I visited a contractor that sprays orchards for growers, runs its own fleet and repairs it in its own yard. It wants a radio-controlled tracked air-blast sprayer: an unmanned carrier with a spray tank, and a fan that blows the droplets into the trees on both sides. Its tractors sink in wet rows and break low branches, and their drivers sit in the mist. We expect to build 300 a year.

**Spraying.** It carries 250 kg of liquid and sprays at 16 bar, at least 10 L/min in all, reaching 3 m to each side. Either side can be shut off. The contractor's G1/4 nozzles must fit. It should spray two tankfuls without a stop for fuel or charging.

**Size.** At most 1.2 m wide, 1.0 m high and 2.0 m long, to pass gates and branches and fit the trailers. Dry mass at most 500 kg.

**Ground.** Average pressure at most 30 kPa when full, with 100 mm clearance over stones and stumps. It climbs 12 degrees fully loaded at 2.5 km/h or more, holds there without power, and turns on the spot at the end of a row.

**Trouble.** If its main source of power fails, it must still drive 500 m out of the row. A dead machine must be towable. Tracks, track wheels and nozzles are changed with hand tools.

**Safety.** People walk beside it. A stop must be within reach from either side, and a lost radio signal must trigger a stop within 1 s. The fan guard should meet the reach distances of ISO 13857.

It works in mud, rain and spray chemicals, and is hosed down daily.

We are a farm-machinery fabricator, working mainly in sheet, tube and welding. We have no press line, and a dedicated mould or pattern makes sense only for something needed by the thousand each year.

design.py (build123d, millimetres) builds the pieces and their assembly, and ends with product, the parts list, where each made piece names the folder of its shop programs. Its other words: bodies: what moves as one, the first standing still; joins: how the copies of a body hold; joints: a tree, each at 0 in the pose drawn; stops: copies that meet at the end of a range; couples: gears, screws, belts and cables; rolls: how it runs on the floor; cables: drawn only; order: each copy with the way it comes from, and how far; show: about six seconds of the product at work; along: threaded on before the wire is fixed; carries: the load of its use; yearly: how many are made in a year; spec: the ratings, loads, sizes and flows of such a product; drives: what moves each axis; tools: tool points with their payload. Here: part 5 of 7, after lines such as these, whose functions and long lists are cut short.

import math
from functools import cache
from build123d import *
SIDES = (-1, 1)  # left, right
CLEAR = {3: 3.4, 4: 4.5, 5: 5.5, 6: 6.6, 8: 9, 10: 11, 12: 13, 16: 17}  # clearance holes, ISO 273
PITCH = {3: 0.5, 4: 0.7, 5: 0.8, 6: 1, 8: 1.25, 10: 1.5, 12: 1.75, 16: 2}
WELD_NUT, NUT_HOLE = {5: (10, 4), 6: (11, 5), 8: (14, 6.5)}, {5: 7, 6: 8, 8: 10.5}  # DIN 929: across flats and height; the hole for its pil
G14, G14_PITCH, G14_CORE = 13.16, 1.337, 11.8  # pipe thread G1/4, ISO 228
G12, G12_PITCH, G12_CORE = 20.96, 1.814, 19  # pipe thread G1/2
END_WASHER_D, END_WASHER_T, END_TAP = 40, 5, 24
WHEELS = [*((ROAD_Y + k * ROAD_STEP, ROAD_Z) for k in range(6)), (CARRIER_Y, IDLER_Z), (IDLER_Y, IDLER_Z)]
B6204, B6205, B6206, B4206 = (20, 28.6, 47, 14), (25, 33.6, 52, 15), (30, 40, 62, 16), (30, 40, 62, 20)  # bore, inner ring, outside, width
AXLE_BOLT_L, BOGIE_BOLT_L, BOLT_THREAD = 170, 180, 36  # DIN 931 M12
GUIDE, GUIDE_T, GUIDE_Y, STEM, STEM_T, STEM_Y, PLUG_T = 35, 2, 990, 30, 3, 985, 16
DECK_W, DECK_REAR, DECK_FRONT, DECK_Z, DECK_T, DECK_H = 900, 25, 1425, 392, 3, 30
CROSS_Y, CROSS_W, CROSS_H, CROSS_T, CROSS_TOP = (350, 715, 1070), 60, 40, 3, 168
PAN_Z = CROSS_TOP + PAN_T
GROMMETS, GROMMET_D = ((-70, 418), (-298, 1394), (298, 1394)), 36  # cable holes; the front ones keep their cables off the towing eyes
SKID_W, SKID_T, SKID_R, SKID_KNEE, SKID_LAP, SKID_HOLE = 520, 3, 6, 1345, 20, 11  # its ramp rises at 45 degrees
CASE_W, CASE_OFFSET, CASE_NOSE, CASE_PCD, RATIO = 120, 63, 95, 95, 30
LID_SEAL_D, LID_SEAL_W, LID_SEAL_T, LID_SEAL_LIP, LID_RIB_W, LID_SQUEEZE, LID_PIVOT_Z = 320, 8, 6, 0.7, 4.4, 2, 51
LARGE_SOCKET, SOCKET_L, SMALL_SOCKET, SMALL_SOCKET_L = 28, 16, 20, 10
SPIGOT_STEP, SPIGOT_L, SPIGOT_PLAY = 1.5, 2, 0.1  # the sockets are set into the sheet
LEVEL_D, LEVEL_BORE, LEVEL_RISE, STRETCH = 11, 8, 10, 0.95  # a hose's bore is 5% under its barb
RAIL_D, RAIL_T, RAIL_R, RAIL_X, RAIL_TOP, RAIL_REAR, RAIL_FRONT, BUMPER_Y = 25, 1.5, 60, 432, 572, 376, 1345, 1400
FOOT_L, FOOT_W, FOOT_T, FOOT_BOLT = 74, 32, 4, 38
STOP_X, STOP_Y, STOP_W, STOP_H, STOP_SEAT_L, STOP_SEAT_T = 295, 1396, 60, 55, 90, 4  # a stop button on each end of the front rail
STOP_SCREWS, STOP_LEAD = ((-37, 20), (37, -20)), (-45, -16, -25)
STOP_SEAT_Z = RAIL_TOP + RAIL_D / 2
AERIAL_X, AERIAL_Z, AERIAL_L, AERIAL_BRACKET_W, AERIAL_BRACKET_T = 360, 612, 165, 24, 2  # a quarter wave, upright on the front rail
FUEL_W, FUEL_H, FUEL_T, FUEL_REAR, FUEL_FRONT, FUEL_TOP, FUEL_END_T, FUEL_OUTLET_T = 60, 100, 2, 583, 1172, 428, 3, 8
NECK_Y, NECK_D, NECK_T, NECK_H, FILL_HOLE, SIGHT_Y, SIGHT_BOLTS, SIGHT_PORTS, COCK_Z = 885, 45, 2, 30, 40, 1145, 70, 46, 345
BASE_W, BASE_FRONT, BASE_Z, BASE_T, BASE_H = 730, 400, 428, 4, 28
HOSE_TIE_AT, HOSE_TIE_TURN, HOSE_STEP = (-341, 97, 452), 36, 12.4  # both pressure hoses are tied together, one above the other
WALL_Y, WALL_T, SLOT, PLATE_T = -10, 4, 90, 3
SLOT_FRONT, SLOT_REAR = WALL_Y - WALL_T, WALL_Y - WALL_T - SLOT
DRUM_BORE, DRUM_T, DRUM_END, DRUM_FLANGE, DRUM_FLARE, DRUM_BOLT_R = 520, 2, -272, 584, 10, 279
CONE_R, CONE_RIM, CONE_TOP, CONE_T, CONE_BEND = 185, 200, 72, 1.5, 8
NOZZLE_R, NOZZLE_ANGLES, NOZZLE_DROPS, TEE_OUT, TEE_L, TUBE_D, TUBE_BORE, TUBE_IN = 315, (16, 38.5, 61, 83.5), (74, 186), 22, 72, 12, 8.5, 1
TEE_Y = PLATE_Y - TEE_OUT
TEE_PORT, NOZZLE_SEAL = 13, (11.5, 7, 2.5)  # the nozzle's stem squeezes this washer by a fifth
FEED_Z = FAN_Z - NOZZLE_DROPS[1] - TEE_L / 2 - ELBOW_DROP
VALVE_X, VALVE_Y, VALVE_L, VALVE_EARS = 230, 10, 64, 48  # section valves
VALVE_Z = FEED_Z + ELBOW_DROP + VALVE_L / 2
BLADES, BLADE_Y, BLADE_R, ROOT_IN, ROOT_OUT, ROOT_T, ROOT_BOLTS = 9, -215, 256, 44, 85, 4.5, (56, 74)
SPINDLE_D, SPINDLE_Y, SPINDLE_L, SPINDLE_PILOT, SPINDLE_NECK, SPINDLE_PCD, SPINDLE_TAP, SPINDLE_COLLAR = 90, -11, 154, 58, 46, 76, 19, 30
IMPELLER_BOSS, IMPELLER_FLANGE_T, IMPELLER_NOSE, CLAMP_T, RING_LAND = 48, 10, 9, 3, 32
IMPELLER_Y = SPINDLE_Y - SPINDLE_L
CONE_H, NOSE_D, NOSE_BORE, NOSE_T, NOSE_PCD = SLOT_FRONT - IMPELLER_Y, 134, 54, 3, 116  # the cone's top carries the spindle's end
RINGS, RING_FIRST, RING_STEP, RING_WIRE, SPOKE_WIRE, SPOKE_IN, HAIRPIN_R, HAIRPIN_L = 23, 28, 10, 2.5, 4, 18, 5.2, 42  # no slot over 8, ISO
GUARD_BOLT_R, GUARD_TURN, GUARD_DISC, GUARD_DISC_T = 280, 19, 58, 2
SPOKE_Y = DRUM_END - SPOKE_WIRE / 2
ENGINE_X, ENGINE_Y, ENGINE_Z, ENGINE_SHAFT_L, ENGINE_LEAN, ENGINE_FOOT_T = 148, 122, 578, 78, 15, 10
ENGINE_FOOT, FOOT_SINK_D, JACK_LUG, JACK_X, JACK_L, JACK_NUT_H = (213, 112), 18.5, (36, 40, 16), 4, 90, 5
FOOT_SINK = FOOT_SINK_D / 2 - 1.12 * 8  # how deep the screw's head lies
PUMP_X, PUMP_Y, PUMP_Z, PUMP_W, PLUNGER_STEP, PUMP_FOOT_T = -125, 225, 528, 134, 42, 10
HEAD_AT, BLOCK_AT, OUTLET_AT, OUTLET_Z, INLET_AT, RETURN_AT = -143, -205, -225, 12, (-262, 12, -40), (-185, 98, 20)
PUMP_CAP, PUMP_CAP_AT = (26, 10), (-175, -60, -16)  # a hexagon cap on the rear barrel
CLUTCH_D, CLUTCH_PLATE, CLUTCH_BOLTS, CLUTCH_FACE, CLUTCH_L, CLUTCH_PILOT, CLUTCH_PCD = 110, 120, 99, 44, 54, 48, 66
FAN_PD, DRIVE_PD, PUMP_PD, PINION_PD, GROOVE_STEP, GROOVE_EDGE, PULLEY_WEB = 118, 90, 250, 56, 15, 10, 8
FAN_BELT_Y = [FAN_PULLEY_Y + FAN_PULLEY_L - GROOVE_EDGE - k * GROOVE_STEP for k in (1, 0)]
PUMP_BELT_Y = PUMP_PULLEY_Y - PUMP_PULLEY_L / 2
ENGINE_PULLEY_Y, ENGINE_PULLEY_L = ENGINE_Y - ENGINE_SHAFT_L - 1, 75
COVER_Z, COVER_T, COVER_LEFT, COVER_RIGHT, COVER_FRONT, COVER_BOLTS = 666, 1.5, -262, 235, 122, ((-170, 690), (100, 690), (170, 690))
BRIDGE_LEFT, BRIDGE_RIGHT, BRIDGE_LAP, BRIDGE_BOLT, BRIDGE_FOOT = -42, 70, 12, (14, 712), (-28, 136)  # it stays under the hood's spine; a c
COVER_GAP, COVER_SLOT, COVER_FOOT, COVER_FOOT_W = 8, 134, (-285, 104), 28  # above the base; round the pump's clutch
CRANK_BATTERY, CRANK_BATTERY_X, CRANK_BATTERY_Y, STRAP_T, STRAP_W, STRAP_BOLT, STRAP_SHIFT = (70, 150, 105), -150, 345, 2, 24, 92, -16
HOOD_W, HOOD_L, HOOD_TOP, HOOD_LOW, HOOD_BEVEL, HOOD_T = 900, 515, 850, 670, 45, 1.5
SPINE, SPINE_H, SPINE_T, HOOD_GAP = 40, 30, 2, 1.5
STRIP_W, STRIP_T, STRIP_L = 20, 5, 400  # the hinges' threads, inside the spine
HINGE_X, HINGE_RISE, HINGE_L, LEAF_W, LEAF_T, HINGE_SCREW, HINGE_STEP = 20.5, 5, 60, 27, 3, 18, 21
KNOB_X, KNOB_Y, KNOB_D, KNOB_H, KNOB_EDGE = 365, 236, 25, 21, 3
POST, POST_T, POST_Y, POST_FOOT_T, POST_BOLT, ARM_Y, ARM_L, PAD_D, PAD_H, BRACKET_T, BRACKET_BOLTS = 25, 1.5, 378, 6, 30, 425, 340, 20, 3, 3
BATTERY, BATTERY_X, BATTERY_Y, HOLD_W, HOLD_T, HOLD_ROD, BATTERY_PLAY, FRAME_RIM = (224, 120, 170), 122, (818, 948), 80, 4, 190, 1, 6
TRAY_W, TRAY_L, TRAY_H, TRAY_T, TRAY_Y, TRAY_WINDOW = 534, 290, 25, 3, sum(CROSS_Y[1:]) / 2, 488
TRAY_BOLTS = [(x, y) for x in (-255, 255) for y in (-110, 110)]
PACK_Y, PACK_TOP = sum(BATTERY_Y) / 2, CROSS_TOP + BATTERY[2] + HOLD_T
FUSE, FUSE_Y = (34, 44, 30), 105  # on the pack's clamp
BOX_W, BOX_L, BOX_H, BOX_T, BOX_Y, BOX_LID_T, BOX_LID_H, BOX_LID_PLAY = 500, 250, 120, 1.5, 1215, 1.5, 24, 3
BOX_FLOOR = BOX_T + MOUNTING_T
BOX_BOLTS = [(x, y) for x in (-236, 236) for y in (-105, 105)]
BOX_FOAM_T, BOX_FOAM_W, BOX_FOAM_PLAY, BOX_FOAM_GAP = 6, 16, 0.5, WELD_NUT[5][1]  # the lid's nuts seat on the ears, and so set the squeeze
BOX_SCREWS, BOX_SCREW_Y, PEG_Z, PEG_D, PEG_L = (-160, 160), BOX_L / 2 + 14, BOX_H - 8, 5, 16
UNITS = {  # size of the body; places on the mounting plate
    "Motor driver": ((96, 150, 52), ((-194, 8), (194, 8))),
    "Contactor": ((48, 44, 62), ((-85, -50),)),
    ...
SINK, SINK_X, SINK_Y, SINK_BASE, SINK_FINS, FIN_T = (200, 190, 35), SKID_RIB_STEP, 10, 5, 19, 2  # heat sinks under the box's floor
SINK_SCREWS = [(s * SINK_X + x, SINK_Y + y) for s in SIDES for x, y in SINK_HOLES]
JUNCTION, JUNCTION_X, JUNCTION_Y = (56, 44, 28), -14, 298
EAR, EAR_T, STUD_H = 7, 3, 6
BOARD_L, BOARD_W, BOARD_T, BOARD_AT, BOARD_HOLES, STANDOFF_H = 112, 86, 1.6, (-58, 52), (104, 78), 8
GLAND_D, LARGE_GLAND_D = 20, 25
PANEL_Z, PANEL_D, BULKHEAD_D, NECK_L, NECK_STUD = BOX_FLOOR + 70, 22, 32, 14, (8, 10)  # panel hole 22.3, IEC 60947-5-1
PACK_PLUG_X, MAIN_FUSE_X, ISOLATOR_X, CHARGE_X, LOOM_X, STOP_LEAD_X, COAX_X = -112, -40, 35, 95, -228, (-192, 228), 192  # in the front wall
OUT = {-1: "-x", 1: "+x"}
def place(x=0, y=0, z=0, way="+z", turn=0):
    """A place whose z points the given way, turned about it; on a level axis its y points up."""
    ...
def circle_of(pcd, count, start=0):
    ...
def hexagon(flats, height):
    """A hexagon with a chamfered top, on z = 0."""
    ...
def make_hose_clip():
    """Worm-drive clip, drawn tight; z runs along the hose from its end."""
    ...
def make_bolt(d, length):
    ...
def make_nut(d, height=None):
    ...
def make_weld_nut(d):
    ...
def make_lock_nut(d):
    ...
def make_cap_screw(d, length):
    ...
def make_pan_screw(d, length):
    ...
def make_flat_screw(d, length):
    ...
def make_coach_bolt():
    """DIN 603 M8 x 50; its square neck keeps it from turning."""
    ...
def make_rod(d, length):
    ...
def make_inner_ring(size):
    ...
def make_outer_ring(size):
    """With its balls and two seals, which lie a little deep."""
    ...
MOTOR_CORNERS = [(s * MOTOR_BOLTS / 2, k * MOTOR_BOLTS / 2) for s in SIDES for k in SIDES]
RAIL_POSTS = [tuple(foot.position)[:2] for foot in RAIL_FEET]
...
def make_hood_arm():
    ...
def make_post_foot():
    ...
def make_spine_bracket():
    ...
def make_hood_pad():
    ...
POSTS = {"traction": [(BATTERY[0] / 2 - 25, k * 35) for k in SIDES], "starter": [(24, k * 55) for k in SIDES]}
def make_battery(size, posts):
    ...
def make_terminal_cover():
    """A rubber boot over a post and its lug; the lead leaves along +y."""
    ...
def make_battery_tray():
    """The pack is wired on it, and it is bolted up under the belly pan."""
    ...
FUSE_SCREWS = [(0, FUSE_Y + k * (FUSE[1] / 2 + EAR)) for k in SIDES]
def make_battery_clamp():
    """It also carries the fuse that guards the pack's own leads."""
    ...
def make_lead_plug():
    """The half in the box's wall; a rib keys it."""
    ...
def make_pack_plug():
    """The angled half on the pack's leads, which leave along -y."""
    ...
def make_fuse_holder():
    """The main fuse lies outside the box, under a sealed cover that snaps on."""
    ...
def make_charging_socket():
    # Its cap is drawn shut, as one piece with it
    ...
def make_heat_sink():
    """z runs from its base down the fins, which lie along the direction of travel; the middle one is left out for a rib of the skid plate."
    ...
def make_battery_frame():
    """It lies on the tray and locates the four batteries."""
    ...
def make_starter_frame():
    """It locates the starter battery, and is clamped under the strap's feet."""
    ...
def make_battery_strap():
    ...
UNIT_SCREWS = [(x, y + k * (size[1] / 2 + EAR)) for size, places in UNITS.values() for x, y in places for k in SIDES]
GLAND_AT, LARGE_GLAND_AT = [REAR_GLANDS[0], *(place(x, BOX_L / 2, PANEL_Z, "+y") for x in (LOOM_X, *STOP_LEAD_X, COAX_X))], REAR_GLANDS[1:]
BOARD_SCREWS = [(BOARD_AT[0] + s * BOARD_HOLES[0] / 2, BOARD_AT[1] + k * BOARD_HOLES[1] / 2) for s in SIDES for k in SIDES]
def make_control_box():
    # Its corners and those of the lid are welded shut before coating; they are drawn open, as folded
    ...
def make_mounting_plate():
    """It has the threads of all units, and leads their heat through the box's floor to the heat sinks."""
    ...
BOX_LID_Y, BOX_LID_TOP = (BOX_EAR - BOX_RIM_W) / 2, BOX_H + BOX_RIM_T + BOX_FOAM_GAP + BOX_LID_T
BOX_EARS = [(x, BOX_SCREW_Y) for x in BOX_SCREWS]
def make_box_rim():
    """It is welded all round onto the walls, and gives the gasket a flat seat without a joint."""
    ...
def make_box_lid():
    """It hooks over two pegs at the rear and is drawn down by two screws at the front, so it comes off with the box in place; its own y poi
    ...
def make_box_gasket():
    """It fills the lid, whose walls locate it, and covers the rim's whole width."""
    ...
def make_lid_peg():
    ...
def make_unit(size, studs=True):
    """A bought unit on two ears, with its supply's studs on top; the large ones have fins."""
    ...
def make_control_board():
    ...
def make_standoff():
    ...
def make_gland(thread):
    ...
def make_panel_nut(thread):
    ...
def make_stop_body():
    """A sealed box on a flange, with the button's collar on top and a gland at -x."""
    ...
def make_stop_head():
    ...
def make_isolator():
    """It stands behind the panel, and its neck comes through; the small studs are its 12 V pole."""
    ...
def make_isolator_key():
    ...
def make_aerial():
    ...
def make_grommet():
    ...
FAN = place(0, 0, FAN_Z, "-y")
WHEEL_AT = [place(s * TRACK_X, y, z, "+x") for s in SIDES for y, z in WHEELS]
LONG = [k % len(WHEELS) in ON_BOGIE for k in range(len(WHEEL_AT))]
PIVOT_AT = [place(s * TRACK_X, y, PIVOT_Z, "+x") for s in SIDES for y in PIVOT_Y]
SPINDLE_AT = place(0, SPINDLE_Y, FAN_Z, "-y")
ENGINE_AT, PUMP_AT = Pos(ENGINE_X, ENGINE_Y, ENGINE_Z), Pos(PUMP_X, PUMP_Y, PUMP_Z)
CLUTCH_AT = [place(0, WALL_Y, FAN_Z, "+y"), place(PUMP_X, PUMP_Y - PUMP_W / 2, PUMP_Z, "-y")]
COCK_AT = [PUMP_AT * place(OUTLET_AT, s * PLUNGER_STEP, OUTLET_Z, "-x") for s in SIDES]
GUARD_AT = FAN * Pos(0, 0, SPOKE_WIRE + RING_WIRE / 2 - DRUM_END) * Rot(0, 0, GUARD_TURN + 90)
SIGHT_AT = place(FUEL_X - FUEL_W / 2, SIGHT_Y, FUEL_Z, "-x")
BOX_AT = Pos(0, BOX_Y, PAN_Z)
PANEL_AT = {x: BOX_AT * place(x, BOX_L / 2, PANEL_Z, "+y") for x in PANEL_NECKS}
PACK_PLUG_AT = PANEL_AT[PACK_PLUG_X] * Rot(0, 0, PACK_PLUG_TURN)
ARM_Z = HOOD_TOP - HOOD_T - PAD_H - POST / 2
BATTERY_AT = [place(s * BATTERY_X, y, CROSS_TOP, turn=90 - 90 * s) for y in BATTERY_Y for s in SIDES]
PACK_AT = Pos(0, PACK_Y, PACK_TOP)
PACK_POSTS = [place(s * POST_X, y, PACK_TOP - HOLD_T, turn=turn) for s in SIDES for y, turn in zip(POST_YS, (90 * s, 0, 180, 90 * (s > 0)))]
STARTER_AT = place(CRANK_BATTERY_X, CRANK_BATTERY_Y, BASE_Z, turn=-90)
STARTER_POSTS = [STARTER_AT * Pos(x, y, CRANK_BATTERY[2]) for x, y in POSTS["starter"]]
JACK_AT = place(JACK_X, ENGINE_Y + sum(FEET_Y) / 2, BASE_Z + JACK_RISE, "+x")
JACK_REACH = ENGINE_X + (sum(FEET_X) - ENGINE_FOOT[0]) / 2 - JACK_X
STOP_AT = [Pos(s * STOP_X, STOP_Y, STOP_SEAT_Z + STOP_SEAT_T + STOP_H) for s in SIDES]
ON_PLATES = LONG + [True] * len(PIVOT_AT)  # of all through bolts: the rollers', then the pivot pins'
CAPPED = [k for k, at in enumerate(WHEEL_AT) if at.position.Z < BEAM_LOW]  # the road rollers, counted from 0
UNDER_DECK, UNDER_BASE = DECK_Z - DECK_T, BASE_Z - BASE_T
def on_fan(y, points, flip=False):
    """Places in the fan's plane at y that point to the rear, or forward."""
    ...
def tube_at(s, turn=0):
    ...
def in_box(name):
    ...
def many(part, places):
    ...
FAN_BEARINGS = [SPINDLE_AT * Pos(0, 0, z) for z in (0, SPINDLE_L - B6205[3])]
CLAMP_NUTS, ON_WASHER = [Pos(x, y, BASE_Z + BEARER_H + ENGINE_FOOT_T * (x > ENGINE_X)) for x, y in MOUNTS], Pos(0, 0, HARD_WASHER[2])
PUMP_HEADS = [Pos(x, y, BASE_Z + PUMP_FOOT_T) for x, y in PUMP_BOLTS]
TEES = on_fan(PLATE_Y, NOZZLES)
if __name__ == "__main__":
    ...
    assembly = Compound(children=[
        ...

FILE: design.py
        *many(make_tee_plug(), [at * place(0, s * TEE_L / 2, TEE_OUT, "+y" if s > 0 else "-y") for at, s in zip(TEES[::6], SIDES)]),  # Tee plug
        *many(make_link_tube(0), [tube_at(s, a - NOZZLE_ANGLES[0]) for s in SIDES for a in NOZZLE_ANGLES[:3]]),  # Arch tube
        *many(make_link_tube(3), [tube_at(s) for s in SIDES]),  # Knee tube
        *many(make_link_tube(4), [tube_at(s) for s in SIDES]),  # Straight tube
        *many(make_section_valve(), [place(s * VALVE_X, WALL_Y, VALVE_Z, "+y") for s in SIDES]),  # Section valve
        *many(make_pan_screw(5, 12), on_fan(WALL_Y + 3, VALVE_SCREWS, True)),  # Valve screw
        *many(make_stem_elbow(), [at for s in SIDES for at in (place(s * VALVE_X, VALVE_Y, FEED_Z, turn=180), Pos(s * NOZZLE_R, TEE_Y, FEED_Z))]),  # Stem elbow
        *many(make_feed_hose(), [Pos(0, 0, FEED_Z) * Rot(0, 90 - 90 * s, 0) for s in SIDES]),  # Feed hose
        make_pressure_hose(-1),  # Left pressure hose-1
        make_pressure_hose(1),  # Right pressure hose-1
        HOSE_TIE * make_cable_tie(TUBE_D + 0.2, TUBE_D + 0.2, HOSE_STEP),  # Hose tie-1
        make_suction_hose(),  # Suction hose-1
        make_return_hose(),  # Return hose-1

        *many(make_hose_clip(), HOSE_ENDS),  # Hose clip
        *many(make_guard_leg(), on_fan(SPOKE_Y, [(0, 0, GUARD_TURN + 60 * k) for k in range(6)])),  # Guard leg
        *many(make_guard_spoke(), on_fan(SPOKE_Y, [(0, 0, GUARD_TURN + 30 + 60 * k) for k in range(6)])),  # Guard spoke
        FAN * Pos(0, 0, -DRUM_END - GUARD_DISC_T) * make_guard_disc(),  # Guard disc-1
        GUARD_AT * make_guard_wire(),  # Guard wire-1
        FAN * Pos(0, 0, -SPOKE_Y - SPOKE_WIRE) * make_guard_rim(),  # Guard rim-1
        *many(make_pan_screw(6, 16), on_fan(DRUM_END - SPOKE_WIRE, GUARD_BOLTS)),  # Guard screw
        *many(make_lock_nut(6), on_fan(DRUM_END + DRUM_T, GUARD_BOLTS, True)),  # Guard nut
        SPINDLE_AT * make_spindle_housing(),  # Spindle housing-1
        *many(make_bolt(6, 20), on_fan(WALL_Y, circle_of(SPINDLE_PCD, 4), True)),  # Spindle bolt
        FAN * Pos(0, 0, -IMPELLER_Y) * make_nose_plate(),  # Nose plate-1
        *many(make_bolt(6, 16), on_fan(IMPELLER_Y - NOSE_T, circle_of(SPINDLE_PCD, 4) + NOSE_BOLTS)),  # Nose bolt
        *many(make_inner_ring(B6205), FAN_BEARINGS),  # Fan bearing inner ring
        *many(make_outer_ring(B6205), FAN_BEARINGS),  # Fan bearing outer ring
        SPINDLE_AT * make_fan_shaft(),  # Fan shaft-1
        FAN * Pos(0, 0, -IMPELLER_Y) * make_impeller_hub(),  # Impeller hub-1
        *many(make_fan_blade(), on_fan(BLADE_Y, [(0, 0, BLADE_TURN + 360 * k / BLADES) for k in range(BLADES)])),  # Fan blade
        FAN * Pos(0, 0, ROOT_T / 2 - BLADE_Y) * make_blade_clamp(),  # Blade clamp-1
        *many(make_cap_screw(6, 20), on_fan(BLADE_Y - ROOT_T / 2 - CLAMP_T, BLADE_BOLTS)),  # Blade screw
        *many(make_clutch_coil(), CLUTCH_AT),  # Clutch coil
        *many(make_clutch_rotor(), CLUTCH_AT),  # Clutch rotor
        *many(make_cap_screw(6, 14), [at * Pos(x, y, 3) for at in CLUTCH_AT for x, y in CLUTCH_CORNERS]),  # Clutch screw
        CLUTCH_AT[0] * Pos(0, 0, CLUTCH_FACE) * make_fan_pulley(),  # Fan pulley-1
        CLUTCH_AT[1] * Pos(0, 0, CLUTCH_FACE) * make_pump_pulley(),  # Pump pulley-1
        *many(make_cap_screw(6, 16), [at * Pos(x, y, CLUTCH_FACE + PULLEY_WEB) for at in CLUTCH_AT for x, y in circle_of(CLUTCH_PCD, 3, 90)]),  # Pulley screw
        place(ENGINE_X, ENGINE_PULLEY_Y, ENGINE_Z, "+y") * make_engine_pulley(),  # Engine pulley-1
        *many(make_fan_belt(), [place(0, y, 0, "-y") for y in FAN_BELT_Y]),  # Fan belt
        place(0, PUMP_BELT_Y, 0, "-y") * make_pump_belt(),  # Pump belt-1
        Pos(0, WALL_Y, COVER_Z) * make_belt_cover(),  # Belt cover-1
        Pos(0, WALL_Y, COVER_Z) * make_right_belt_cover(),  # Right belt cover-1
        Pos(0, WALL_Y, COVER_Z) * make_cover_bridge(),  # Cover bridge-1
        *many(make_bolt(6, 12), [*(place(x, WALL_Y + COVER_T, z, "+y") for x, z in (*COVER_BOLTS, BRIDGE_BOLT)), *(Pos(x, y, BASE_Z + COVER_T) for x, y in (COVER_FOOT, BRIDGE_FOOT))]),  # Cover bolt
        ENGINE_AT * make_engine_block(),  # Engine block-1
        ENGINE_AT * make_engine_generator(),  # Engine generator-1
        ENGINE_AT * make_engine_cowl(),  # Engine cowl-1
        ENGINE_AT * make_engine_silencer(),  # Engine silencer-1
        ENGINE_AT * place(way="-y") * make_engine_shaft(),  # Engine shaft-1
        *many(make_engine_bearer(), [Pos(ENGINE_X, ENGINE_Y + y, BASE_Z) for y in FEET_Y]),  # Engine bearer
        *many(make_flat_screw(8, 45), [place(ENGINE_X + FEET_X[0], ENGINE_Y + y, BASE_Z + FOOT_SINK, "-z") for y in FEET_Y]),  # Foot screw
        *many(make_lock_nut(8), [ENGINE_AT * Pos(FEET_X[0], y, ENGINE_LOW + ENGINE_FOOT_T) for y in FEET_Y]),  # Foot nut
        *many(make_coach_bolt(), [place(x, y, UNDER_BASE, "-z") for x, y in MOUNTS]),  # Engine bolt
        *many(make_lock_nut(8), [at * ON_WASHER for at in CLAMP_NUTS]),  # Engine nut
        JACK_AT * make_jack_lug(),  # Jack lug-1
        JACK_AT * place(z=JACK_REACH - JACK_L, way="-z") * make_bolt(10, JACK_L),  # Jack screw-1
        JACK_AT * place(way="-z") * make_nut(10, JACK_NUT_H),  # Jack nut-1
        PUMP_AT * make_pump_case(),  # Pump case-1
        PUMP_AT * place(way="-y") * make_pump_shaft(),  # Pump shaft-1
        PUMP_AT * make_pump_head(),  # Pump head-1
        PUMP_AT * Pos(BLOCK_AT, 0, OUTLET_Z + 13) * make_air_chamber(),  # Air chamber-1
        PUMP_AT * place(*PUMP_CAP_AT, "-y") * hexagon(*PUMP_CAP),  # Pump cap-1
        PUMP_AT * Pos(BLOCK_AT, 58, OUTLET_Z + 70) * make_regulator_knob(),  # Regulator knob-1
        PUMP_AT * place(BLOCK_AT, -56, OUTLET_Z + 40, "-y") * make_pump_gauge(),  # Pump gauge-1
        *many(make_cock_body(G14, 7), COCK_AT),  # Pump cock
        *many(make_cock_lever(G14, 7), [at * place(z=16, way="+y") for at in COCK_AT]),  # Cock lever
        *many(make_bolt(8, 25), [at * ON_WASHER for at in PUMP_HEADS]),  # Pump bolt
        STARTER_AT * make_battery(CRANK_BATTERY, POSTS["starter"]),  # Starter battery-1
        STARTER_AT * make_starter_frame(),  # Starter frame-1
        STARTER_AT * Pos(STRAP_SHIFT, 0, HOLD_T) * make_battery_strap(),  # Battery strap-1
        *many(make_bolt(6, 16), [Pos(x, y, BASE_Z + HOLD_T + STRAP_T) for x, y in STRAP_BOLTS]),  # Strap bolt
        Pos(0, 0, HOOD_TOP) * make_hood(-1),  # Left hood-1
        Pos(0, 0, HOOD_TOP) * make_hood(1),  # Right hood-1
        place(0, WALL_Y, HOOD_TOP - SPINE_H / 2, "+y") * make_hood_spine(),  # Hood spine-1
        Pos(0, 0, HOOD_TOP - SPINE_T - STRIP_T) * make_hinge_strip(),  # Hinge strip-1
        Pos(0, POST_Y, BASE_Z + POST_FOOT_T) * make_hood_post(),  # Hood post-1
        *many(make_hood_arm(), [place(s * SPINE / 2, ARM_Y, ARM_Z, OUT[s]) for s in SIDES]),  # Hood arm
        Pos(0, POST_Y, BASE_Z) * make_post_foot(),  # Post foot-1
        Pos(0, WALL_Y, HOOD_TOP - SPINE_H) * make_spine_bracket(),  # Spine bracket-1
        *many(make_bolt(6, 16), [Pos(x, y, BASE_Z + POST_FOOT_T) for x, y in POST_BOLTS]),  # Post bolt
        *many(make_bolt(6, 12), [place(x, WALL_Y + BRACKET_T, z, "+y") for x, z in BRACKET_BOLTS]),  # Spine bolt
        *many(make_hood_pad(), [place(s * ARM_L, ARM_Y, ARM_Z + POST / 2, "-z") for s in SIDES]),  # Hood pad
        *many(make_hinge_leaf(False), HINGES),  # Hinge spine leaf
        *many(make_hinge_leaf(True), HINGES),  # Hinge hood leaf
        *many(make_flat_screw(5, 12), LEAF_SCREWS[0] + LEAF_SCREWS[1]),  # Hinge screw
        *many(make_lock_nut(5), [at * place(z=-LEAF_T - HOOD_T, way="-z") for at in LEAF_SCREWS[1]]),  # Hinge nut
        *many(make_hood_knob(), [Pos(s * KNOB_X, KNOB_Y, HOOD_TOP) for s in SIDES]),  # Hood knob
        *many(make_bolt(6, 12), [place(s * KNOB_X, KNOB_Y, HOOD_TOP - HOOD_T, "-z") for s in SIDES]),  # Knob screw
        *many(make_battery(BATTERY, POSTS["traction"]), BATTERY_AT),  # Battery
        *many(make_terminal_cover(), PACK_POSTS + STARTER_POSTS),  # Terminal cover
        Pos(0, TRAY_Y, CROSS_TOP) * make_battery_tray(),  # Battery tray-1
        *many(make_bolt(8, 16), [place(x, TRAY_Y + y, CROSS_TOP - TRAY_T, "-z") for x, y in TRAY_BOLTS]),  # Tray bolt
        Pos(0, PACK_Y, CROSS_TOP) * make_battery_frame(),  # Battery frame-1
        PACK_AT * Pos(0, 0, -HOLD_T) * make_battery_clamp(),  # Battery clamp-1
        *many(make_rod(8, HOLD_ROD), [Pos(0, y, PACK_TOP) for y in BATTERY_Y]),  # Battery rod
        *many(make_lock_nut(8), [place(0, y, CROSS_TOP - TRAY_T, "-z") for y in BATTERY_Y]),  # Battery nut
        PACK_AT * Pos(0, FUSE_Y, 0) * make_unit(FUSE, False),  # Pack fuse-1
        *many(make_pan_screw(4, 8), [PACK_AT * Pos(x, y, EAR_T) for x, y in FUSE_SCREWS]),  # Holder screw
        BOX_AT * make_control_box(),  # Control box-1
        BOX_AT * Pos(0, 0, BOX_H) * make_box_rim(),  # Box rim-1
        *many(make_lid_peg(), [BOX_AT * place(x, -BOX_L / 2, PEG_Z - (CLEAR[5] - PEG_D) / 2, "-y") for x in BOX_SCREWS]),  # Lid peg
        BOX_AT * Pos(0, 0, BOX_T) * make_mounting_plate(),  # Mounting plate-1
        BOX_AT * place(0, BOX_LID_Y, BOX_LID_TOP, "-z") * make_box_lid(),  # Box lid-1
        BOX_AT * Pos(0, 0, BOX_LID_TOP - BOX_LID_T - BOX_FOAM_T) * make_box_gasket(),  # Box gasket-1
        *many(make_pan_screw(5, 8), [BOX_AT * place(x, y, BOX_H, "-z") for x, y in BOX_EARS]),  # Box lid screw
        *many(make_bolt(5, 10), [place(x, BOX_Y + y, CROSS_TOP, "-z") for x, y in BOX_BOLTS]),  # Box bolt
        *many(make_heat_sink(), [BOX_AT * place(s * SINK_X, SINK_Y, 0, "-z") for s in SIDES]),  # Heat sink
        *many(make_cap_screw(5, 12), [BOX_AT * place(x, y, -SINK_BASE, "-z") for x, y in SINK_SCREWS]),  # Sink screw
        *many(make_unit(UNITS["Motor driver"][0]), in_box("Motor driver")),  # Motor driver
        *many(make_unit(UNITS["Contactor"][0]), in_box("Contactor")),  # Contactor
        *many(make_unit(UNITS["Current sensor"][0]), in_box("Current sensor")),  # Current sensor
        *many(make_unit(UNITS["Rectifier"][0]), in_box("Rectifier")),  # Rectifier
        *many(make_unit(UNITS["Converter"][0]), in_box("Converter")),  # Converter
        *many(make_unit(UNITS["Receiver"][0], False), in_box("Receiver")),  # Receiver
        *many(make_pan_screw(4, 8), [BOX_AT * Pos(x, y, BOX_FLOOR + EAR_T) for x, y in UNIT_SCREWS]),  # Unit screw
        BOX_AT * Pos(*BOARD_AT, BOX_FLOOR + STANDOFF_H) * make_control_board(),  # Control board-1
        *many(make_standoff(), [BOX_AT * Pos(x, y, BOX_FLOOR) for x, y in BOARD_SCREWS]),  # Standoff
        *many(make_pan_screw(3, 6), [BOX_AT * Pos(x, y, BOX_FLOOR + STANDOFF_H + BOARD_T) for x, y in BOARD_SCREWS]),  # Board screw
        *many(make_gland(GLAND_D), [BOX_AT * at for at in GLAND_AT]),  # Cable gland
        *many(make_panel_nut(GLAND_D), [BOX_AT * at * place(z=-BOX_T, way="-z") for at in GLAND_AT]),  # Gland nut
        *many(make_gland(LARGE_GLAND_D), [BOX_AT * at for at in LARGE_GLAND_AT]),  # Large cable gland
        *many(make_panel_nut(LARGE_GLAND_D), [BOX_AT * at * place(z=-BOX_T, way="-z") for at in LARGE_GLAND_AT]),  # Large gland nut
        *many(make_stop_seat(), [Pos(s * STOP_X, STOP_Y, STOP_SEAT_Z) for s in SIDES]),  # Stop seat
        *many(make_stop_body(), STOP_AT),  # Stop button body
        *many(make_stop_head(), STOP_AT),  # Stop button head
        *many(make_pan_screw(4, 8), [at * Pos(x, y, EAR_T - STOP_H) for at in STOP_AT for x, y in STOP_SCREWS]),  # Station screw
        PANEL_AT[ISOLATOR_X] * Pos(0, 0, -BOX_T) * make_isolator(),  # Isolator-1
        PANEL_AT[ISOLATOR_X] * Pos(0, 0, -BOX_T) * make_isolator_key(),  # Isolator key-1
        PANEL_AT[CHARGE_X] * make_charging_socket(),  # Charging socket-1
        *many(make_panel_nut(PANEL_D), [PANEL_AT[ISOLATOR_X], PANEL_AT[CHARGE_X] * place(z=-BOX_T, way="-z")]),  # Panel nut
        PANEL_AT[MAIN_FUSE_X] * make_fuse_holder(),  # Fuse holder-1
        PACK_PLUG_AT * make_lead_plug(),  # Lead plug-1
        PACK_PLUG_AT * make_pack_plug(),  # Pack plug-1
        *many(make_panel_nut(BULKHEAD_D), [PANEL_AT[x] * place(z=-BOX_T, way="-z") for x in (PACK_PLUG_X, MAIN_FUSE_X)]),  # Bulkhead nut
        Pos(AERIAL_X, BUMPER_Y, AERIAL_Z) * make_aerial_bracket(),  # Aerial bracket-1
        Pos(AERIAL_X, BUMPER_Y, AERIAL_Z) * make_aerial(),  # Aerial-1
        place(AERIAL_X, BUMPER_Y, AERIAL_Z - AERIAL_BRACKET_T, "-z") * make_nut(8, 4),  # Aerial nut-1
        Pos(JUNCTION_X, JUNCTION_Y, BASE_Z) * make_unit(JUNCTION, False),  # Junction box-1
        *many(make_pan_screw(4, 8), [Pos(x, y, BASE_Z + EAR_T) for x, y in JUNCTION_SCREWS]),  # Junction screw
        *many(make_grommet(), [Pos(x, y, DECK_Z) for x, y in GROMMETS]),  # Deck grommet
        *many(make_weld_nut(5), [*(SIGHT_AT * place(0, s * SIGHT_BOLTS / 2, -FUEL_T, "-z") for s in SIDES), *on_fan(SLOT_FRONT, VALVE_SCREWS), *(BOX_AT * place(x, y, BOX_LID_TOP - BOX_LID_T, "-z") for x, y in BOX_EARS)]),  # Small weld nut
        *many(make_weld_nut(6), [*(place(x, y, UNDER_BASE, "-z") for x, y in POST_BOLTS + STRAP_BOLTS), *on_fan(SLOT_FRONT, WALL_BOLTS), *on_fan(SLOT_REAR, DRUM_BOLTS, True), *on_fan(IMPELLER_Y + CONE_T, NOSE_BOLTS, True), *(place(x, y, UNDER_BASE, "-z") for x, y in (COVER_FOOT, BRIDGE_FOOT))]),  # Medium weld nut
        *many(make_weld_nut(8), [*(Pos(x, y, DECK_Z + FOOT_T) for x, y in RAIL_POSTS), *(place(x, y, UNDER_BASE, "-z") for x, y in PUMP_BOLTS), *(Pos(x, TRAY_Y + y, PAN_Z) for x, y in TRAY_BOLTS), *(at * place(z=-SKID_T - DECK_T, way="-z") for at in SKID_BOLTS[:3])]),  # Large weld nut
    ])


GREY, BLUE, WHITE = "#45484f paint", "#2f9bdc paint", "#eeeeec paint"
S235, S355, DC01, C45, STAINLESS, ALUMINIUM = "mild steel S235", "structural steel S355", "steel DC01", "steel C45", "stainless steel 304", "aluminium 6061-T6"
FINISHED = [
    (S355, GREY, ["Cross tube", "Hull plate", "Track beam", "Beam web", "Carrier bracket", "Idler guide", "Guide riser", "Screw anchor", "Idler fork", "Idler stem", "Idler crosshead", "Stem nut", "Bogie plate", "Brace tube", "Brace flange",
                  "Skid plate", "Skid rib", "Skid tab"]),
    (S235, GREY, ["Deck", "Deck rib", "Belly pan", "Fuel box", "Fuel box rear", "Fuel box front", "Fuel box tab", "Filler neck", "Battery frame", "Battery clamp", "Battery tray", "Flap strip"]),
    (S235, BLUE, ["Base", "Runner", "Gusset", "Base rib", "Runner web", "Fan wall", "Nozzle plate", "Fan sill", "Fan stay", "Drum flange", "Jack lug"]),
    (S235, WHITE, ["Side rail", "Side bar", "Front rail", "Front bar", "Rail foot", "Hood spine", "Hinge strip", "Hood post", "Hood arm", "Post foot", "Spine bracket", "Guard leg", "Guard spoke", "Guard disc", "Guard wire",
                   "Guard rim", "Stop seat", "Aerial bracket"]),
    (S235, "zinc steel", ["End washer", "Battery strap", "Starter frame", "Nose plate", "Brace shim"]),
    (S235, "#dfe2d6 paint", ["Blade clamp"]),
    (DC01, BLUE, ["Air cone", "Fan drum"]),
    (DC01, WHITE, ["Left hood", "Right hood"]),
    (DC01, GREY, ["Belt cover", "Right belt cover", "Cover bridge", "Control box", "Box rim", "Box lid"]),
    (STAINLESS, BLUE, ["Tank floor", "Tank shell", "Tank front", "Tank back", "Tank baffle", "Tank rib", "Tank sump", "Sump end", "Dip pipe", "Agitator pipe", "Large socket", "Small socket"]),
    ("ductile iron", "#25272b paint", ["Roller"]),
    (C45, "#25272b paint", ["Drive housing", "Sprocket hub"]),
    (C45, "zinc steel", ["Short axle", "Long axle", "Half shaft", "Fan shaft", "Engine pulley"]),
    (C45, "chrome", ["Pivot pin"]),
    ("wear steel 450 HB", "#25272b paint", ["Sprocket"]),
    (ALUMINIUM, "aluminium", ["Spindle housing", "Impeller hub", "Fan pulley", "Pump pulley", "Engine bearer", "Mounting plate"]),
    ("PA6-GF30", "#d3d9cb plastic", ["Fan blade"]),
    ("PP", "#e4e4dc plastic", ["Air vane"]),
    ("foam", "black", ["Box gasket", "Lid gasket"]),
    ("rubber EPDM", "black rubber", ["Service flap"]),
    ("FR4", "green", ["Control board"]),
    (S235, GREY, ["Hull web"]),
    (S355, GREY, ["Towing eye"]),
]
LOCKED = {  # screws that have no lock nut are bought with a locking patch, DIN 267-28
    "ISO4017 M10x30": ["Sprocket bolt"], "ISO4017 M10x25": ["End bolt"],
    "ISO4017 M8x30": ["Housing bolt"], "ISO4017 M8x25": ["Pump bolt"], "ISO4017 M8x20": ["Brace bolt", "Skid bolt"], "ISO4017 M8x16": ["Rail bolt", "Tray bolt"],
    "ISO4017 M6x20": ["Spindle bolt"], "ISO4017 M6x16": ["Post bolt", "Strap bolt", "Nose bolt"], "ISO4017 M6x12": ["Spine bolt", "Knob screw", "Drum bolt", "Cover bolt"], "ISO4017 M5x25": ["Gauge bolt"], "ISO4017 M5x10": ["Box bolt"],
    "ISO4762 M8x20": ["Motor screw"], "ISO4762 M6x20": ["Blade screw"], "ISO4762 M6x16": ["Pulley screw"], "ISO4762 M6x14": ["Clutch screw"], "ISO4762 M5x12": ["Sink screw"], "ISO10642 M5x12": ["Hinge screw"],
    "ISO7045 M6x16 stainless": ["Lid pivot screw"], "ISO7045 M5x12": ["Valve screw"], "ISO7045 M5x8": ["Box lid screw"], "ISO7045 M4x8": ["Unit screw", "Junction screw", "Holder screw", "Station screw"], "ISO7045 M3x6": ["Board screw"],
}
STANDARD = {
    **{f"{size} with locking patch": names for size, names in LOCKED.items()},
    "ISO4017 M16x120": ["Tension screw"], f"ISO4017 M10x{JACK_L}": ["Jack screw"], "ISO4017 M8x30": ["Deck bolt"], "ISO10642 M8x45": ["Foot screw"], "ISO4017 M6x20": ["Flap bolt"],
    "ISO4017 M6x110": ["Vane bolt"], "ISO4017 M6x16": ["Fuel box bolt"], "ISO7045 M6x16": ["Guard screw"], f"ROD M8x{HOLD_ROD}": ["Battery rod"],
    "ISO7040 M12": ["Axle nut"], "ISO7040 M8": ["Deck nut", "Engine nut", "Foot nut", "Battery nut"], "ISO7040 M6": ["Fuel box nut", "Vane nut", "Guard nut", "Flap nut"], "ISO7040 M5": ["Hinge nut"],
    "ISO4035 M16": ["Jam nut", "Take-up lock nut"], "ISO4035 M10": ["Jack nut"], "ISO4035 M8": ["Aerial nut"],
    "ISO7045 M5x16 stainless": ["Lid screw"], "ISO7040 M5 stainless": ["Lid nut"], "FOOT 20x3": ["Hood pad"],
}

def bought(name, material, finish, grams, *threads, **words):
    return {"bought": name, "material": material, "finish": finish, "grams": grams, **({"threads": list(threads)} if threads else {}), **words}


def thread(d, at, length, male=False, pitch=None):
    """From a place, down its z."""
    return {"male": male, "d": d, "pitch": pitch or {**PITCH, G14: G14_PITCH, G12: G12_PITCH}[d], "from": list(at.position), "to": list((at * Pos(0, 0, -length)).position)}


def tubing(name, finish, grams, d):
    return bought(name, "TPE", finish, grams, tube=d)


HERE = Pos(0, 0, 0)
GEARBOX = "right-angle hypoid gearbox 30:1, size 63, hollow bore 25, 90% efficient"
MOTOR = "brushless brake motor 48 V 1200 W, 3000 rpm, 3.8 N m, Hall sensors, 8 N m spring-applied brake with lockable hand release"
ENGINE = "single-cylinder petrol engine 389 cc, 8.2 kW at 3600 rpm, electric start with its start and run relays, fuel pump, 56 V 3 kW flywheel generator, shaft 25 mm"
PUMP = "triplex plunger pump 26 mL a turn, 3.5 MPa, with regulator, air chamber and gauge"
CLUTCH = "electromagnetic clutch 12 V 40 W, 40 N m, bore 25"
HINGE, HANDLE, CONNECTOR = "die-cast butt hinge 60 x 54, six countersunk holes", "weld-on folding handle 75", "keyed two-pole bulkhead connector M32, 120 A, IP67, touch-proof, with its angled latching plug"
COCK, DRAIN = "mini ball valve G1/4, 4 MPa, 12 mm tube", "ball valve G1/2 with bib spout"
STOP, ISOLATOR, TUBE = "mushroom emergency stop in a flanged box with gland, IP66, latching, two break contacts 16 A", "two-pole battery isolator switch with key, 48 V 100 A and 12 V 20 A", "spray hose 12 x 8.5, 4 MPa"
BOUGHT = {
    "Track": bought("rubber track 150 x 60 x 46 with steel cores", "rubber", "#1c1c1e rubber", 14500),
    **{f"{size} weld nut": bought(f"hexagon weld nut DIN 929 M{d}, plain", S235, BLUE, grams, thread(d, Pos(0, 0, WELD_NUT[d][1]), WELD_NUT[d][1] + 0.1 * d))
       for size, d, grams in (("Small", 5, 1.7), ("Medium", 6, 2.5), ("Large", 8, 5.3))},
    "Axle circlip": bought("shaft circlip DIN 471 20 x 1.2, groove 19 x 1.3", "spring steel", "blackened spring steel", 1.3, flexible=True),
    "Shaft circlip": bought("shaft circlip DIN 471 30 x 1.5, groove 28.6 x 1.6", "spring steel", "blackened spring steel", 3.3, flexible=True),
    "Pivot bush": bought("flanged composite bush 20 x 23 x 11.5, flange 30", "steel-backed bronze and PTFE", "bronze", 12),
    "Roller bearing inner ring": bought("ball bearing 6204-2RS C3, 20 x 47 x 14", "bearing steel 100Cr6", "steel", 35),
    "Roller bearing outer ring": bought("ball bearing 6204-2RS C3, 20 x 47 x 14", "bearing steel 100Cr6", "steel", 75),
    "Fan bearing inner ring": bought("ball bearing 6205-2RS C3, 25 x 52 x 15", "bearing steel 100Cr6", "steel", 42),
    "Fan bearing outer ring": bought("ball bearing 6205-2RS C3, 25 x 52 x 15", "bearing steel 100Cr6", "steel", 88),
    "Drive bearing inner ring": bought("ball bearing 6206-2RS C3, 30 x 62 x 16", "bearing steel 100Cr6", "steel", 65),
    "Drive bearing outer ring": bought("ball bearing 6206-2RS C3, 30 x 62 x 16", "bearing steel 100Cr6", "steel", 135),
    "Sprocket bearing inner ring": bought("double-row ball bearing 4206-2RS C3, 30 x 62 x 20", "bearing steel 100Cr6", "steel", 85),
    "Sprocket bearing outer ring": bought("double-row ball bearing 4206-2RS C3, 30 x 62 x 20", "bearing steel 100Cr6", "steel", 180),
    "Shaft seal": bought("rotary shaft seal 40 x 62 x 7, type A, nbr", "rubber NBR", "black rubber", 22),
    "Roller seal": bought("rotary shaft seal 20 x 47 x 7 with dust lip, nbr, packed with grease", "rubber NBR", "black rubber", 16),
    "Axle cap": bought("tall push-on cap for an M12 hexagon head", DC01, "zinc steel", 13),
    **{name: bought(f"hexagon bolt with shank DIN 931 M12 x {length}, class 8.8", "steel", "zinc steel", grams, thread(12, Pos(0, 0, BOLT_THREAD - length), BOLT_THREAD, True))
       for name, length, grams in (("Axle bolt", AXLE_BOLT_L, 162), ("Bogie bolt", BOGIE_BOLT_L, 171))},
    "Axle washer": bought("hardened washer EN 14399-6 M12, 24 x 13 x 3", C45, "zinc steel", 7.5),
    "Hard washer": bought("hardened washer DIN 6340 M8, 23 x 8.4 x 4", C45, "zinc steel", 11),
    "Short key": bought("parallel key DIN 6885 A 8 x 7 x 28", C45, "steel", 11),
    "Hub key": bought("parallel key DIN 6885 A 8 x 7 x 40", C45, "steel", 17),
    "Long key": bought("parallel key DIN 6885 A 8 x 7 x 56", C45, "steel", 24),
    "Gearbox case": bought(GEARBOX, "cast aluminium", "#8d949b paint", 3600, *(thread(8, place(s * CASE_W / 2, y, z, OUT[s]), 17) for s in SIDES for y, z in circle_of(CASE_PCD, 4, 45)),
                           *(thread(8, place(x, CASE_NOSE, CASE_OFFSET + z, "+y"), 10) for x, z in MOTOR_CORNERS)),
    "Gearbox wheel": bought(GEARBOX, "steel", "steel", 1900),
    "Gearbox pinion": bought(GEARBOX, "steel", "steel", 600),
    "Motor stator": bought(MOTOR, "aluminium", "black paint", 4400),
    "Motor rotor": bought(MOTOR, "steel", "steel", 1900),
    "Motor brake": bought(MOTOR, "steel", "zinc steel", 1100),
    "Brake lever": bought(MOTOR, "steel", "red paint", 80),
    "Lid pin": bought("hinge pin 6 x 118, knurled in the middle", STAINLESS, "steel", 26),
    "Lid ring": bought("tank lid ring 380 with bayonet and hinge knuckle", "PP", "#303136 plastic", 380),
    "Lid seal": bought("lid seal 328 x 312 x 6, closed-cell NBR foam", "foam", "black", 12),
    "Lid cover": bought("tank lid 380 with bayonet, breather and M6 insert", "PP", "#303136 plastic", 620, thread(6, Pos(0, 0, LID_PIVOT_Z), 19)),
    "Lid arm": bought("hinge arm for a tank lid 380", "PP", "#e0323c plastic", 120),
    "Fill basket": bought("tank filling basket 300", "PP", "black plastic", 330),
    "Handle clip": bought(HANDLE, STAINLESS, BLUE, 35),
    "Handle loop": bought(HANDLE, STAINLESS, "#6cb8e6 paint", 38),
    "Return elbow": bought("elbow hose barb fitting G1/2, hose 16 mm", "brass", "brass", 85, thread(G12, HERE, 11, True)),
    "Agitator": bought("venturi tank agitator G1/2, jet 4 mm", "PP", "black plastic", 35, thread(G12, HERE, 11, True)),
    "Level elbow": bought("elbow hose barb fitting G1/4 with shut-off, hose 8 mm", "brass", "brass", 28, thread(G14, HERE, 8, True)),
    "Level tube": tubing("clear hose 11 x 8", "clear", 32, LEVEL_D),
    "Drain cock": bought(DRAIN, "brass", "brass", 95, thread(G12, HERE, 10, True)),
    "Drain lever": bought(DRAIN, "brass", "red plastic", 20),
    "Pump cock": bought(COCK, "brass", "brass", 55, thread(G14, HERE, 10, True)),
    "Cock lever": bought(COCK, "brass", "red plastic", 12),
    "Suction filter": bought("suction strainer G1/2 with shut-off, 50 mesh, hose 16 mm", "PP", "black plastic", 110, thread(G12, HERE, 11, True)),
    "Sump plug": bought("drain plug G1/2, hexagon head, with captive NBR seal", "brass", "brass", 70, thread(G12, HERE, 14, True)),
    "Cable clip": bought("weld-on cable clip with a plastic sleeve, for 8 to 12 mm", DC01, GREY, 7),
    "Large cable clip": bought("weld-on cable clip with a plastic sleeve, for 13 to 17 mm", DC01, GREY, 11),
    "Small cable clip": bought("weld-on cable clip with a plastic sleeve, for 4 to 5 mm", DC01, BLUE, 3),
    "Edge trim": bought("edge trim for 4 mm sheet, 230 long", "rubber", "black rubber", 6),
    "Lid peg": bought(f"weld stud ISO 13918 UT 5 x {PEG_L}", S235, GREY, 2.6),
    "Level switch": bought("side-entry level switch G1/2, 12 V", "PP", "black plastic", 25, thread(G12, HERE, 11, True)),
    "Cable tie": bought("cable tie 200 x 4.8", "PA6", "black plastic", 1, flexible=True),
    "Hose tie": bought("cable tie 120 x 4.8", "PA6", "black plastic", 0.6, flexible=True),
    "Fuel cap": bought("vented fuel cap with expanding plug, for a 41 mm neck", "rubber NBR", "#17181a plastic", 60),
    "Sight gauge": bought("fuel sight gauge, 70 between bolts, with NBR gasket and sealing washers", "aluminium", "aluminium", 60),
    "Fuel cock": bought("fuel cock M10 x 1 with sealing ring, hose 6 mm", "zinc", "chrome", 55, thread(10, HERE, 7, True, 1)),
    "Nozzle": bought("roll-over spray nozzle on a G1/4 swivel stem, with drip stop, ceramic tip 0.8 mm", "brass", "brass", 190, thread(G14, Pos(0, 0, 14), 14, True)),
    "Tee": bought("compression tee, 12 mm tube, G1/4 female branch", "brass", "brass", 75, thread(G14, place(way="-z"), TEE_PORT)),
    "Nozzle seal": bought("flat sealing washer for G1/4, 11.5 x 7 x 2.5, NBR", "rubber NBR", "black rubber", 0.2),
    "Tee plug": bought("blanking plug for 12 mm compression fittings", "brass", "brass", 15),
    "Stem elbow": bought("compression elbow with a 12 mm stem, for 12 mm tube, 4 MPa", "brass", "#163a86 paint", 38),
    "Section valve": bought("solenoid valve 2/2, 12 V 14 W, 4 MPa, 12 mm tube, closed at rest", "brass", "brass", 420),
    **{name: tubing(TUBE, "#1565d8 plastic", grams, TUBE_D) for name, grams in (("Arch tube", 6), ("Knee tube", 5), ("Straight tube", 5), ("Feed hose", 10), ("Left pressure hose", 30), ("Right pressure hose", 70))},
    "Suction hose": tubing("ribbed suction hose, bore 16", "#e8492c plastic", 110, 24),
    "Return hose": tubing("ribbed delivery hose, bore 16, 1 MPa", "#e8492c plastic", 80, 24),
    "Hose clip": bought("worm-drive hose clip DIN 3017, 16 to 25, 9 wide", STAINLESS, "steel", 12),
    "Clutch coil": bought(CLUTCH, "steel", "blackened steel", 900),
    "Clutch rotor": bought(CLUTCH, "steel", "zinc steel", 1300, *(thread(6, Pos(x, y, CLUTCH_FACE), 12) for x, y in circle_of(CLUTCH_PCD, 3, 90))),
    "Fan belt": bought("cogged V-belt AX, 13 x 8, inside length 630", "rubber", "black rubber", 69),
    "Pump belt": bought("cogged V-belt ZX, 10 x 6, inside length 1050", "rubber", "black rubber", 65),
    "Engine block": bought(ENGINE, "cast aluminium", "aluminium", 19500),
    "Engine generator": bought(ENGINE, "steel and copper", "#55585c paint", 7500),
    "Engine cowl": bought(ENGINE, "pressed steel", "black paint", 3000),
    "Engine silencer": bought(ENGINE, "pressed steel", "black paint", 2200),
    "Engine shaft": bought(ENGINE, "forged steel", "steel", 520, thread(10, Pos(0, 0, ENGINE_SHAFT_L), END_TAP)),
    "Engine bolt": bought("cup square bolt DIN 603 M8 x 50, fully threaded, class 8.8", "steel", "zinc steel", 25, thread(8, Pos(0, 0, -5), 45, True)),
    "Pump case": bought(PUMP, "cast aluminium", "#12707c paint", 4200, *(thread(6, place(x, -PUMP_W / 2, z, "-y"), 13) for x, z in CLUTCH_CORNERS)),
    "Pump shaft": bought(PUMP, "forged steel", "steel", 1300, thread(10, Pos(0, 0, PUMP_W / 2 + CLUTCH_L - 1), END_TAP)),
    "Pump head": bought(PUMP, "brass", "brass", 3400, *(thread(G14, place(OUTLET_AT, s * PLUNGER_STEP, OUTLET_Z, "-x"), 13) for s in SIDES)),
    "Air chamber": bought(PUMP, "stainless steel", "steel", 350),
    "Pump cap": bought(PUMP, "PA6", "black plastic", 8),
    "Regulator knob": bought(PUMP, "PA6", "red plastic", 40),
    "Pump gauge": bought(PUMP, "stainless steel", "steel", 110),
    "Hinge spine leaf": bought(HINGE, "zinc", "black paint", 42),
    "Hinge hood leaf": bought(HINGE, "zinc", "black paint", 36),
    "Hood knob": bought("fluted knob 25, M6 female", "PA6", "black plastic", 9, thread(6, place(way="-z"), 13)),
    "Battery": bought("sealed lead-acid traction battery 12 V 45 Ah", "ABS", "#2b2d30 plastic", 12200),
    "Starter battery": bought("sealed lead-acid starter battery 12 V 9 Ah", "ABS", "black plastic", 2600),
    "Motor driver": bought("brushless motor driver 48 V, 30 A, 70 A peak, with brake output", "aluminium", "aluminium", 700),
    "Contactor": bought("contactor 48 V 150 A, coil 12 V 6 W", "PA6", "black plastic", 350),
    "Pack fuse": bought("bolt-down fuse 200 A 58 V in its closed holder", "PA6", "red plastic", 60),
    "Fuse holder": bought("bolt-down fuse 100 A 58 V in a sealed bulkhead holder M32", "PA6", "red plastic", 110, thread(BULKHEAD_D, HERE, NECK_L, True, 1.5)),
    "Charging socket": bought("charging socket 48 V 15 A, M22, IP67, touch-proof, with its fuse and cap", "PA6", "black plastic", 30, thread(PANEL_D, HERE, NECK_L, True, 1.5)),
    "Bulkhead nut": bought("panel nut M32 x 1.5", "PA6", "grey plastic", 6, thread(BULKHEAD_D, Pos(0, 0, 5), 5, False, 1.5)),
    "Terminal cover": bought("insulating boot for a 14 mm post", "rubber", "black rubber", 4),
    "Pack plug": bought(CONNECTOR, "PA6", "grey plastic", 90),
    "Lead plug": bought(CONNECTOR, "PA6", "grey plastic", 80, thread(BULKHEAD_D, HERE, NECK_L, True, 1.5)),
    "Current sensor": bought("Hall current sensor 150 A with bus bar", "PA6", "black plastic", 60),
    "Heat sink": bought("extruded heat sink 200 x 190 x 35 with a middle channel, four fixing holes, with thermal paste", "aluminium", "black paint", 1050),
    "Rectifier": bought("three-phase rectifier and charge regulator 56 V 60 A, with a sensor input that limits the charge to 12 A", "aluminium", "aluminium", 380),
    "Converter": bought("DC converter 48 V to 12 V 15 A, with fuses, and a 12 V standby input that takes over when the 48 V fail", "aluminium", "aluminium", 280),
    "Receiver": bought("radio receiver 433 MHz, 12 V, 8 channels, 300 m, with a 16 A stop relay that opens on the stop button or within 0.5 s of a lost signal", "ABS", "black plastic", 90),
    "Junction box": bought("sealed junction box with eight keyed sockets and a 15 A fuse, 12 V", "PA6", "black plastic", 90),
    "Standoff": bought("hexagon standoff M3 x 8, male to female", "brass", "brass", 1.6, thread(3, HERE, 5, True), thread(3, Pos(0, 0, STANDOFF_H), 6)),
    "Cable gland": bought("nylon cable gland M20, grips 6 to 12 mm, IP68", "PA6", "black plastic", 9, thread(GLAND_D, HERE, 10, True, 1.5)),
    "Gland nut": bought("gland lock nut M20 x 1.5", "PA6", "black plastic", 2, thread(GLAND_D, Pos(0, 0, 5), 5, False, 1.5)),
    "Large cable gland": bought("nylon cable gland M25, grips 11 to 17 mm, IP68", "PA6", "black plastic", 14, thread(LARGE_GLAND_D, HERE, 10, True, 1.5)),
    "Large gland nut": bought("gland lock nut M25 x 1.5", "PA6", "black plastic", 3, thread(LARGE_GLAND_D, Pos(0, 0, 5), 5, False, 1.5)),
    "Stop button body": bought(STOP, "PA6", "yellow plastic", 150),
    "Stop button head": bought(STOP, "PA6", "red plastic", 14),
    "Isolator": bought(ISOLATOR, "PA6", "black plastic", 110, thread(PANEL_D, Pos(0, 0, 16), 16, True, 1.5)),
    "Isolator key": bought(ISOLATOR, "PA6", "red plastic", 8),
    "Panel nut": bought("panel nut M22 x 1.5", "PA6", "grey plastic", 4, thread(PANEL_D, Pos(0, 0, 5), 5, False, 1.5)),
    "Aerial": bought("quarter-wave whip aerial 433 MHz, M8 stud, side lead", "PA6", "black plastic", 25, thread(8, HERE, 10, True)),
    "Deck grommet": bought("rubber grommet for a 36 mm hole", "rubber", "black rubber", 5),
}
PIECES = {
    **{name: {"folder": name.lower().replace(" ", "_"), "material": material, "finish": finish} for material, finish, names in FINISHED for name in names},
    **{name: {"bought": standard} for standard, names in STANDARD.items() for name in names},
    **BOUGHT,
}
for name, size, length in (("Large socket", G12, SOCKET_L), ("Small socket", G14, SMALL_SOCKET_L)):
    PIECES[name]["threads"] = [thread(size, Pos(0, 0, length), length + SPIGOT_L)]
PIECES["Stem nut"]["threads"] = [thread(16, Pos(0, 0, PLUG_T), PLUG_T)]
PIECES["Jack lug"]["threads"] = [thread(10, Pos(0, 0, JACK_LUG[2]), JACK_LUG[2])]


def copies(name, *numbers):
    return [f"{name}-{n}" for n in numbers]


def run(name, first, last):
    return copies(name, *range(first, last + 1))


def pair(name, k):
    """The two copies that belong to the k-th of something, counted from 1."""
    return copies(name, 2 * k - 1, 2 * k)


def four(name, k):
    return run(name, 4 * k - 3, 4 * k)


HAND = {1: "left", 2: "right"}
SIGN = {1: -1, 2: 1}
ROLLERS = range(1, len(WHEEL_AT) + 1)
AXLES = {k: f"{'Long' if LONG[k - 1] else 'Short'} axle-{LONG[:k].count(LONG[k - 1])}" for k in ROLLERS}
THROUGH_BOLTS = {k: f"{'Bogie' if long else 'Axle'} bolt-{ON_PLATES[:k].count(long)}" for k, long in enumerate(ON_PLATES, 1)}
PINS = {b: len(WHEEL_AT) + b for b in range(1, len(PIVOT_AT) + 1)}  # the number of each pivot pin's through bolt
IDLERS = {1: len(WHEELS), 2: 2 * len(WHEELS)}
BOGIES = {b + 1: [k for k in ROLLERS if LONG[k - 1]][2 * b : 2 * b + 2] for b in range(len(PIVOT_AT))}
VANE_AT, NOZZLE_AT = on_fan(SLOT_FRONT - SLOT / 2, VANES), on_fan(SLOT_REAR, NOZZLES)
X, Y, Z = Vector(1, 0, 0), Vector(0, 1, 0), Vector(0, 0, 1)


def numbers(vector):
    return [round(v, 4) for v in Vector(vector)]


def bolt_set(k):
    return [THROUGH_BOLTS[k], *pair("Axle washer", k), f"Axle nut-{k}"]


def axle_set(k):
    return [AXLES[k], *pair("Roller bearing inner ring", k), *pair("Axle circlip", k), *bolt_set(k), *(f"Axle cap-{c + 1}" for c, n in enumerate(CAPPED) if n == k - 1)]


def shaft_end(k):
    return [f"End washer-{k}", f"End bolt-{k}"]


BODIES = {
    "frame": ["Deck-1"],
    **{f"{hand} sprocket": [*(f"{name}-{k}" for name in ("Sprocket", "Sprocket hub", "Half shaft", "Hub key", "Long key", "Gearbox wheel", "Shaft circlip", "Drive bearing inner ring", "Sprocket bearing inner ring")),
                            *shaft_end(k), *four("Sprocket bolt", k)] for k, hand in HAND.items()},
    **{f"{hand} rotor": [f"Motor rotor-{k}", f"Gearbox pinion-{k}"] for k, hand in HAND.items()},
    **{f"{hand} brake release": [f"Brake lever-{k}"] for k, hand in HAND.items()},
    **{f"bogie {b}": [f"Pivot pin-{b}", *pair("Bogie plate", b), *bolt_set(PINS[b]), *axle_set(ks[0]), *axle_set(ks[1])] for b, ks in BOGIES.items()},
    **{f"{hand} take-up": [*(f"{name}-{k}" for name in ("Idler fork", "Idler crosshead", "Idler stem", "Stem nut")), *axle_set(IDLERS[k])] for k, hand in HAND.items()},
    **{f"{hand} tension screw": [f"Tension screw-{k}", *pair("Jam nut", k)] for k, hand in HAND.items()},
    **{f"{hand} lock nut": [f"Take-up lock nut-{k}"] for k, hand in HAND.items()},
    **{f"roller {k}": [f"Roller-{k}", *pair("Roller bearing outer ring", k), *pair("Roller seal", k)] for k in ROLLERS},
    "engine": ["Engine shaft-1", "Engine pulley-1", "Long key-3", *shaft_end(6)],
    "fan": ["Fan shaft-1", "Impeller hub-1", "Blade clamp-1", "Clutch rotor-1", "Fan pulley-1", *run("Fan blade", 1, BLADES), *run("Blade screw", 1, 2 * BLADES), *run("Pulley screw", 1, 3), *pair("Short key", 1), *pair("Fan bearing inner ring", 1), *shaft_end(3), *shaft_end(4)],
    "pump": ["Pump shaft-1", "Clutch rotor-2", "Pump pulley-1", "Short key-3", *run("Pulley screw", 4, 6), *shaft_end(5)],
    **{f"vane {k + 1}": [f"Air vane-{k + 1}"] for k in range(len(VANES))},
    **{f"{hand} hood": [f"{hand.title()} hood-1", f"Hood knob-{k}", f"Knob screw-{k}", *pair("Hinge hood leaf", k), *run("Hinge screw", 6 * k + 7, 6 * k + 12), *run("Hinge nut", 6 * k - 5, 6 * k)] for k, hand in HAND.items()},
    "tank lid": ["Lid arm-1"],
    "lid lock": ["Lid cover-1", "Lid pivot screw-1"],
    **{f"{hand} handle": [f"Handle loop-{k}"] for k, hand in HAND.items()},
    **{f"{hand} cock": [f"Cock lever-{k}"] for k, hand in HAND.items()},
    "drain": ["Drain lever-1"],
    **{f"{hand} stop button": [f"Stop button head-{k}"] for k, hand in HAND.items()},
    "isolator": ["Isolator key-1"],
}
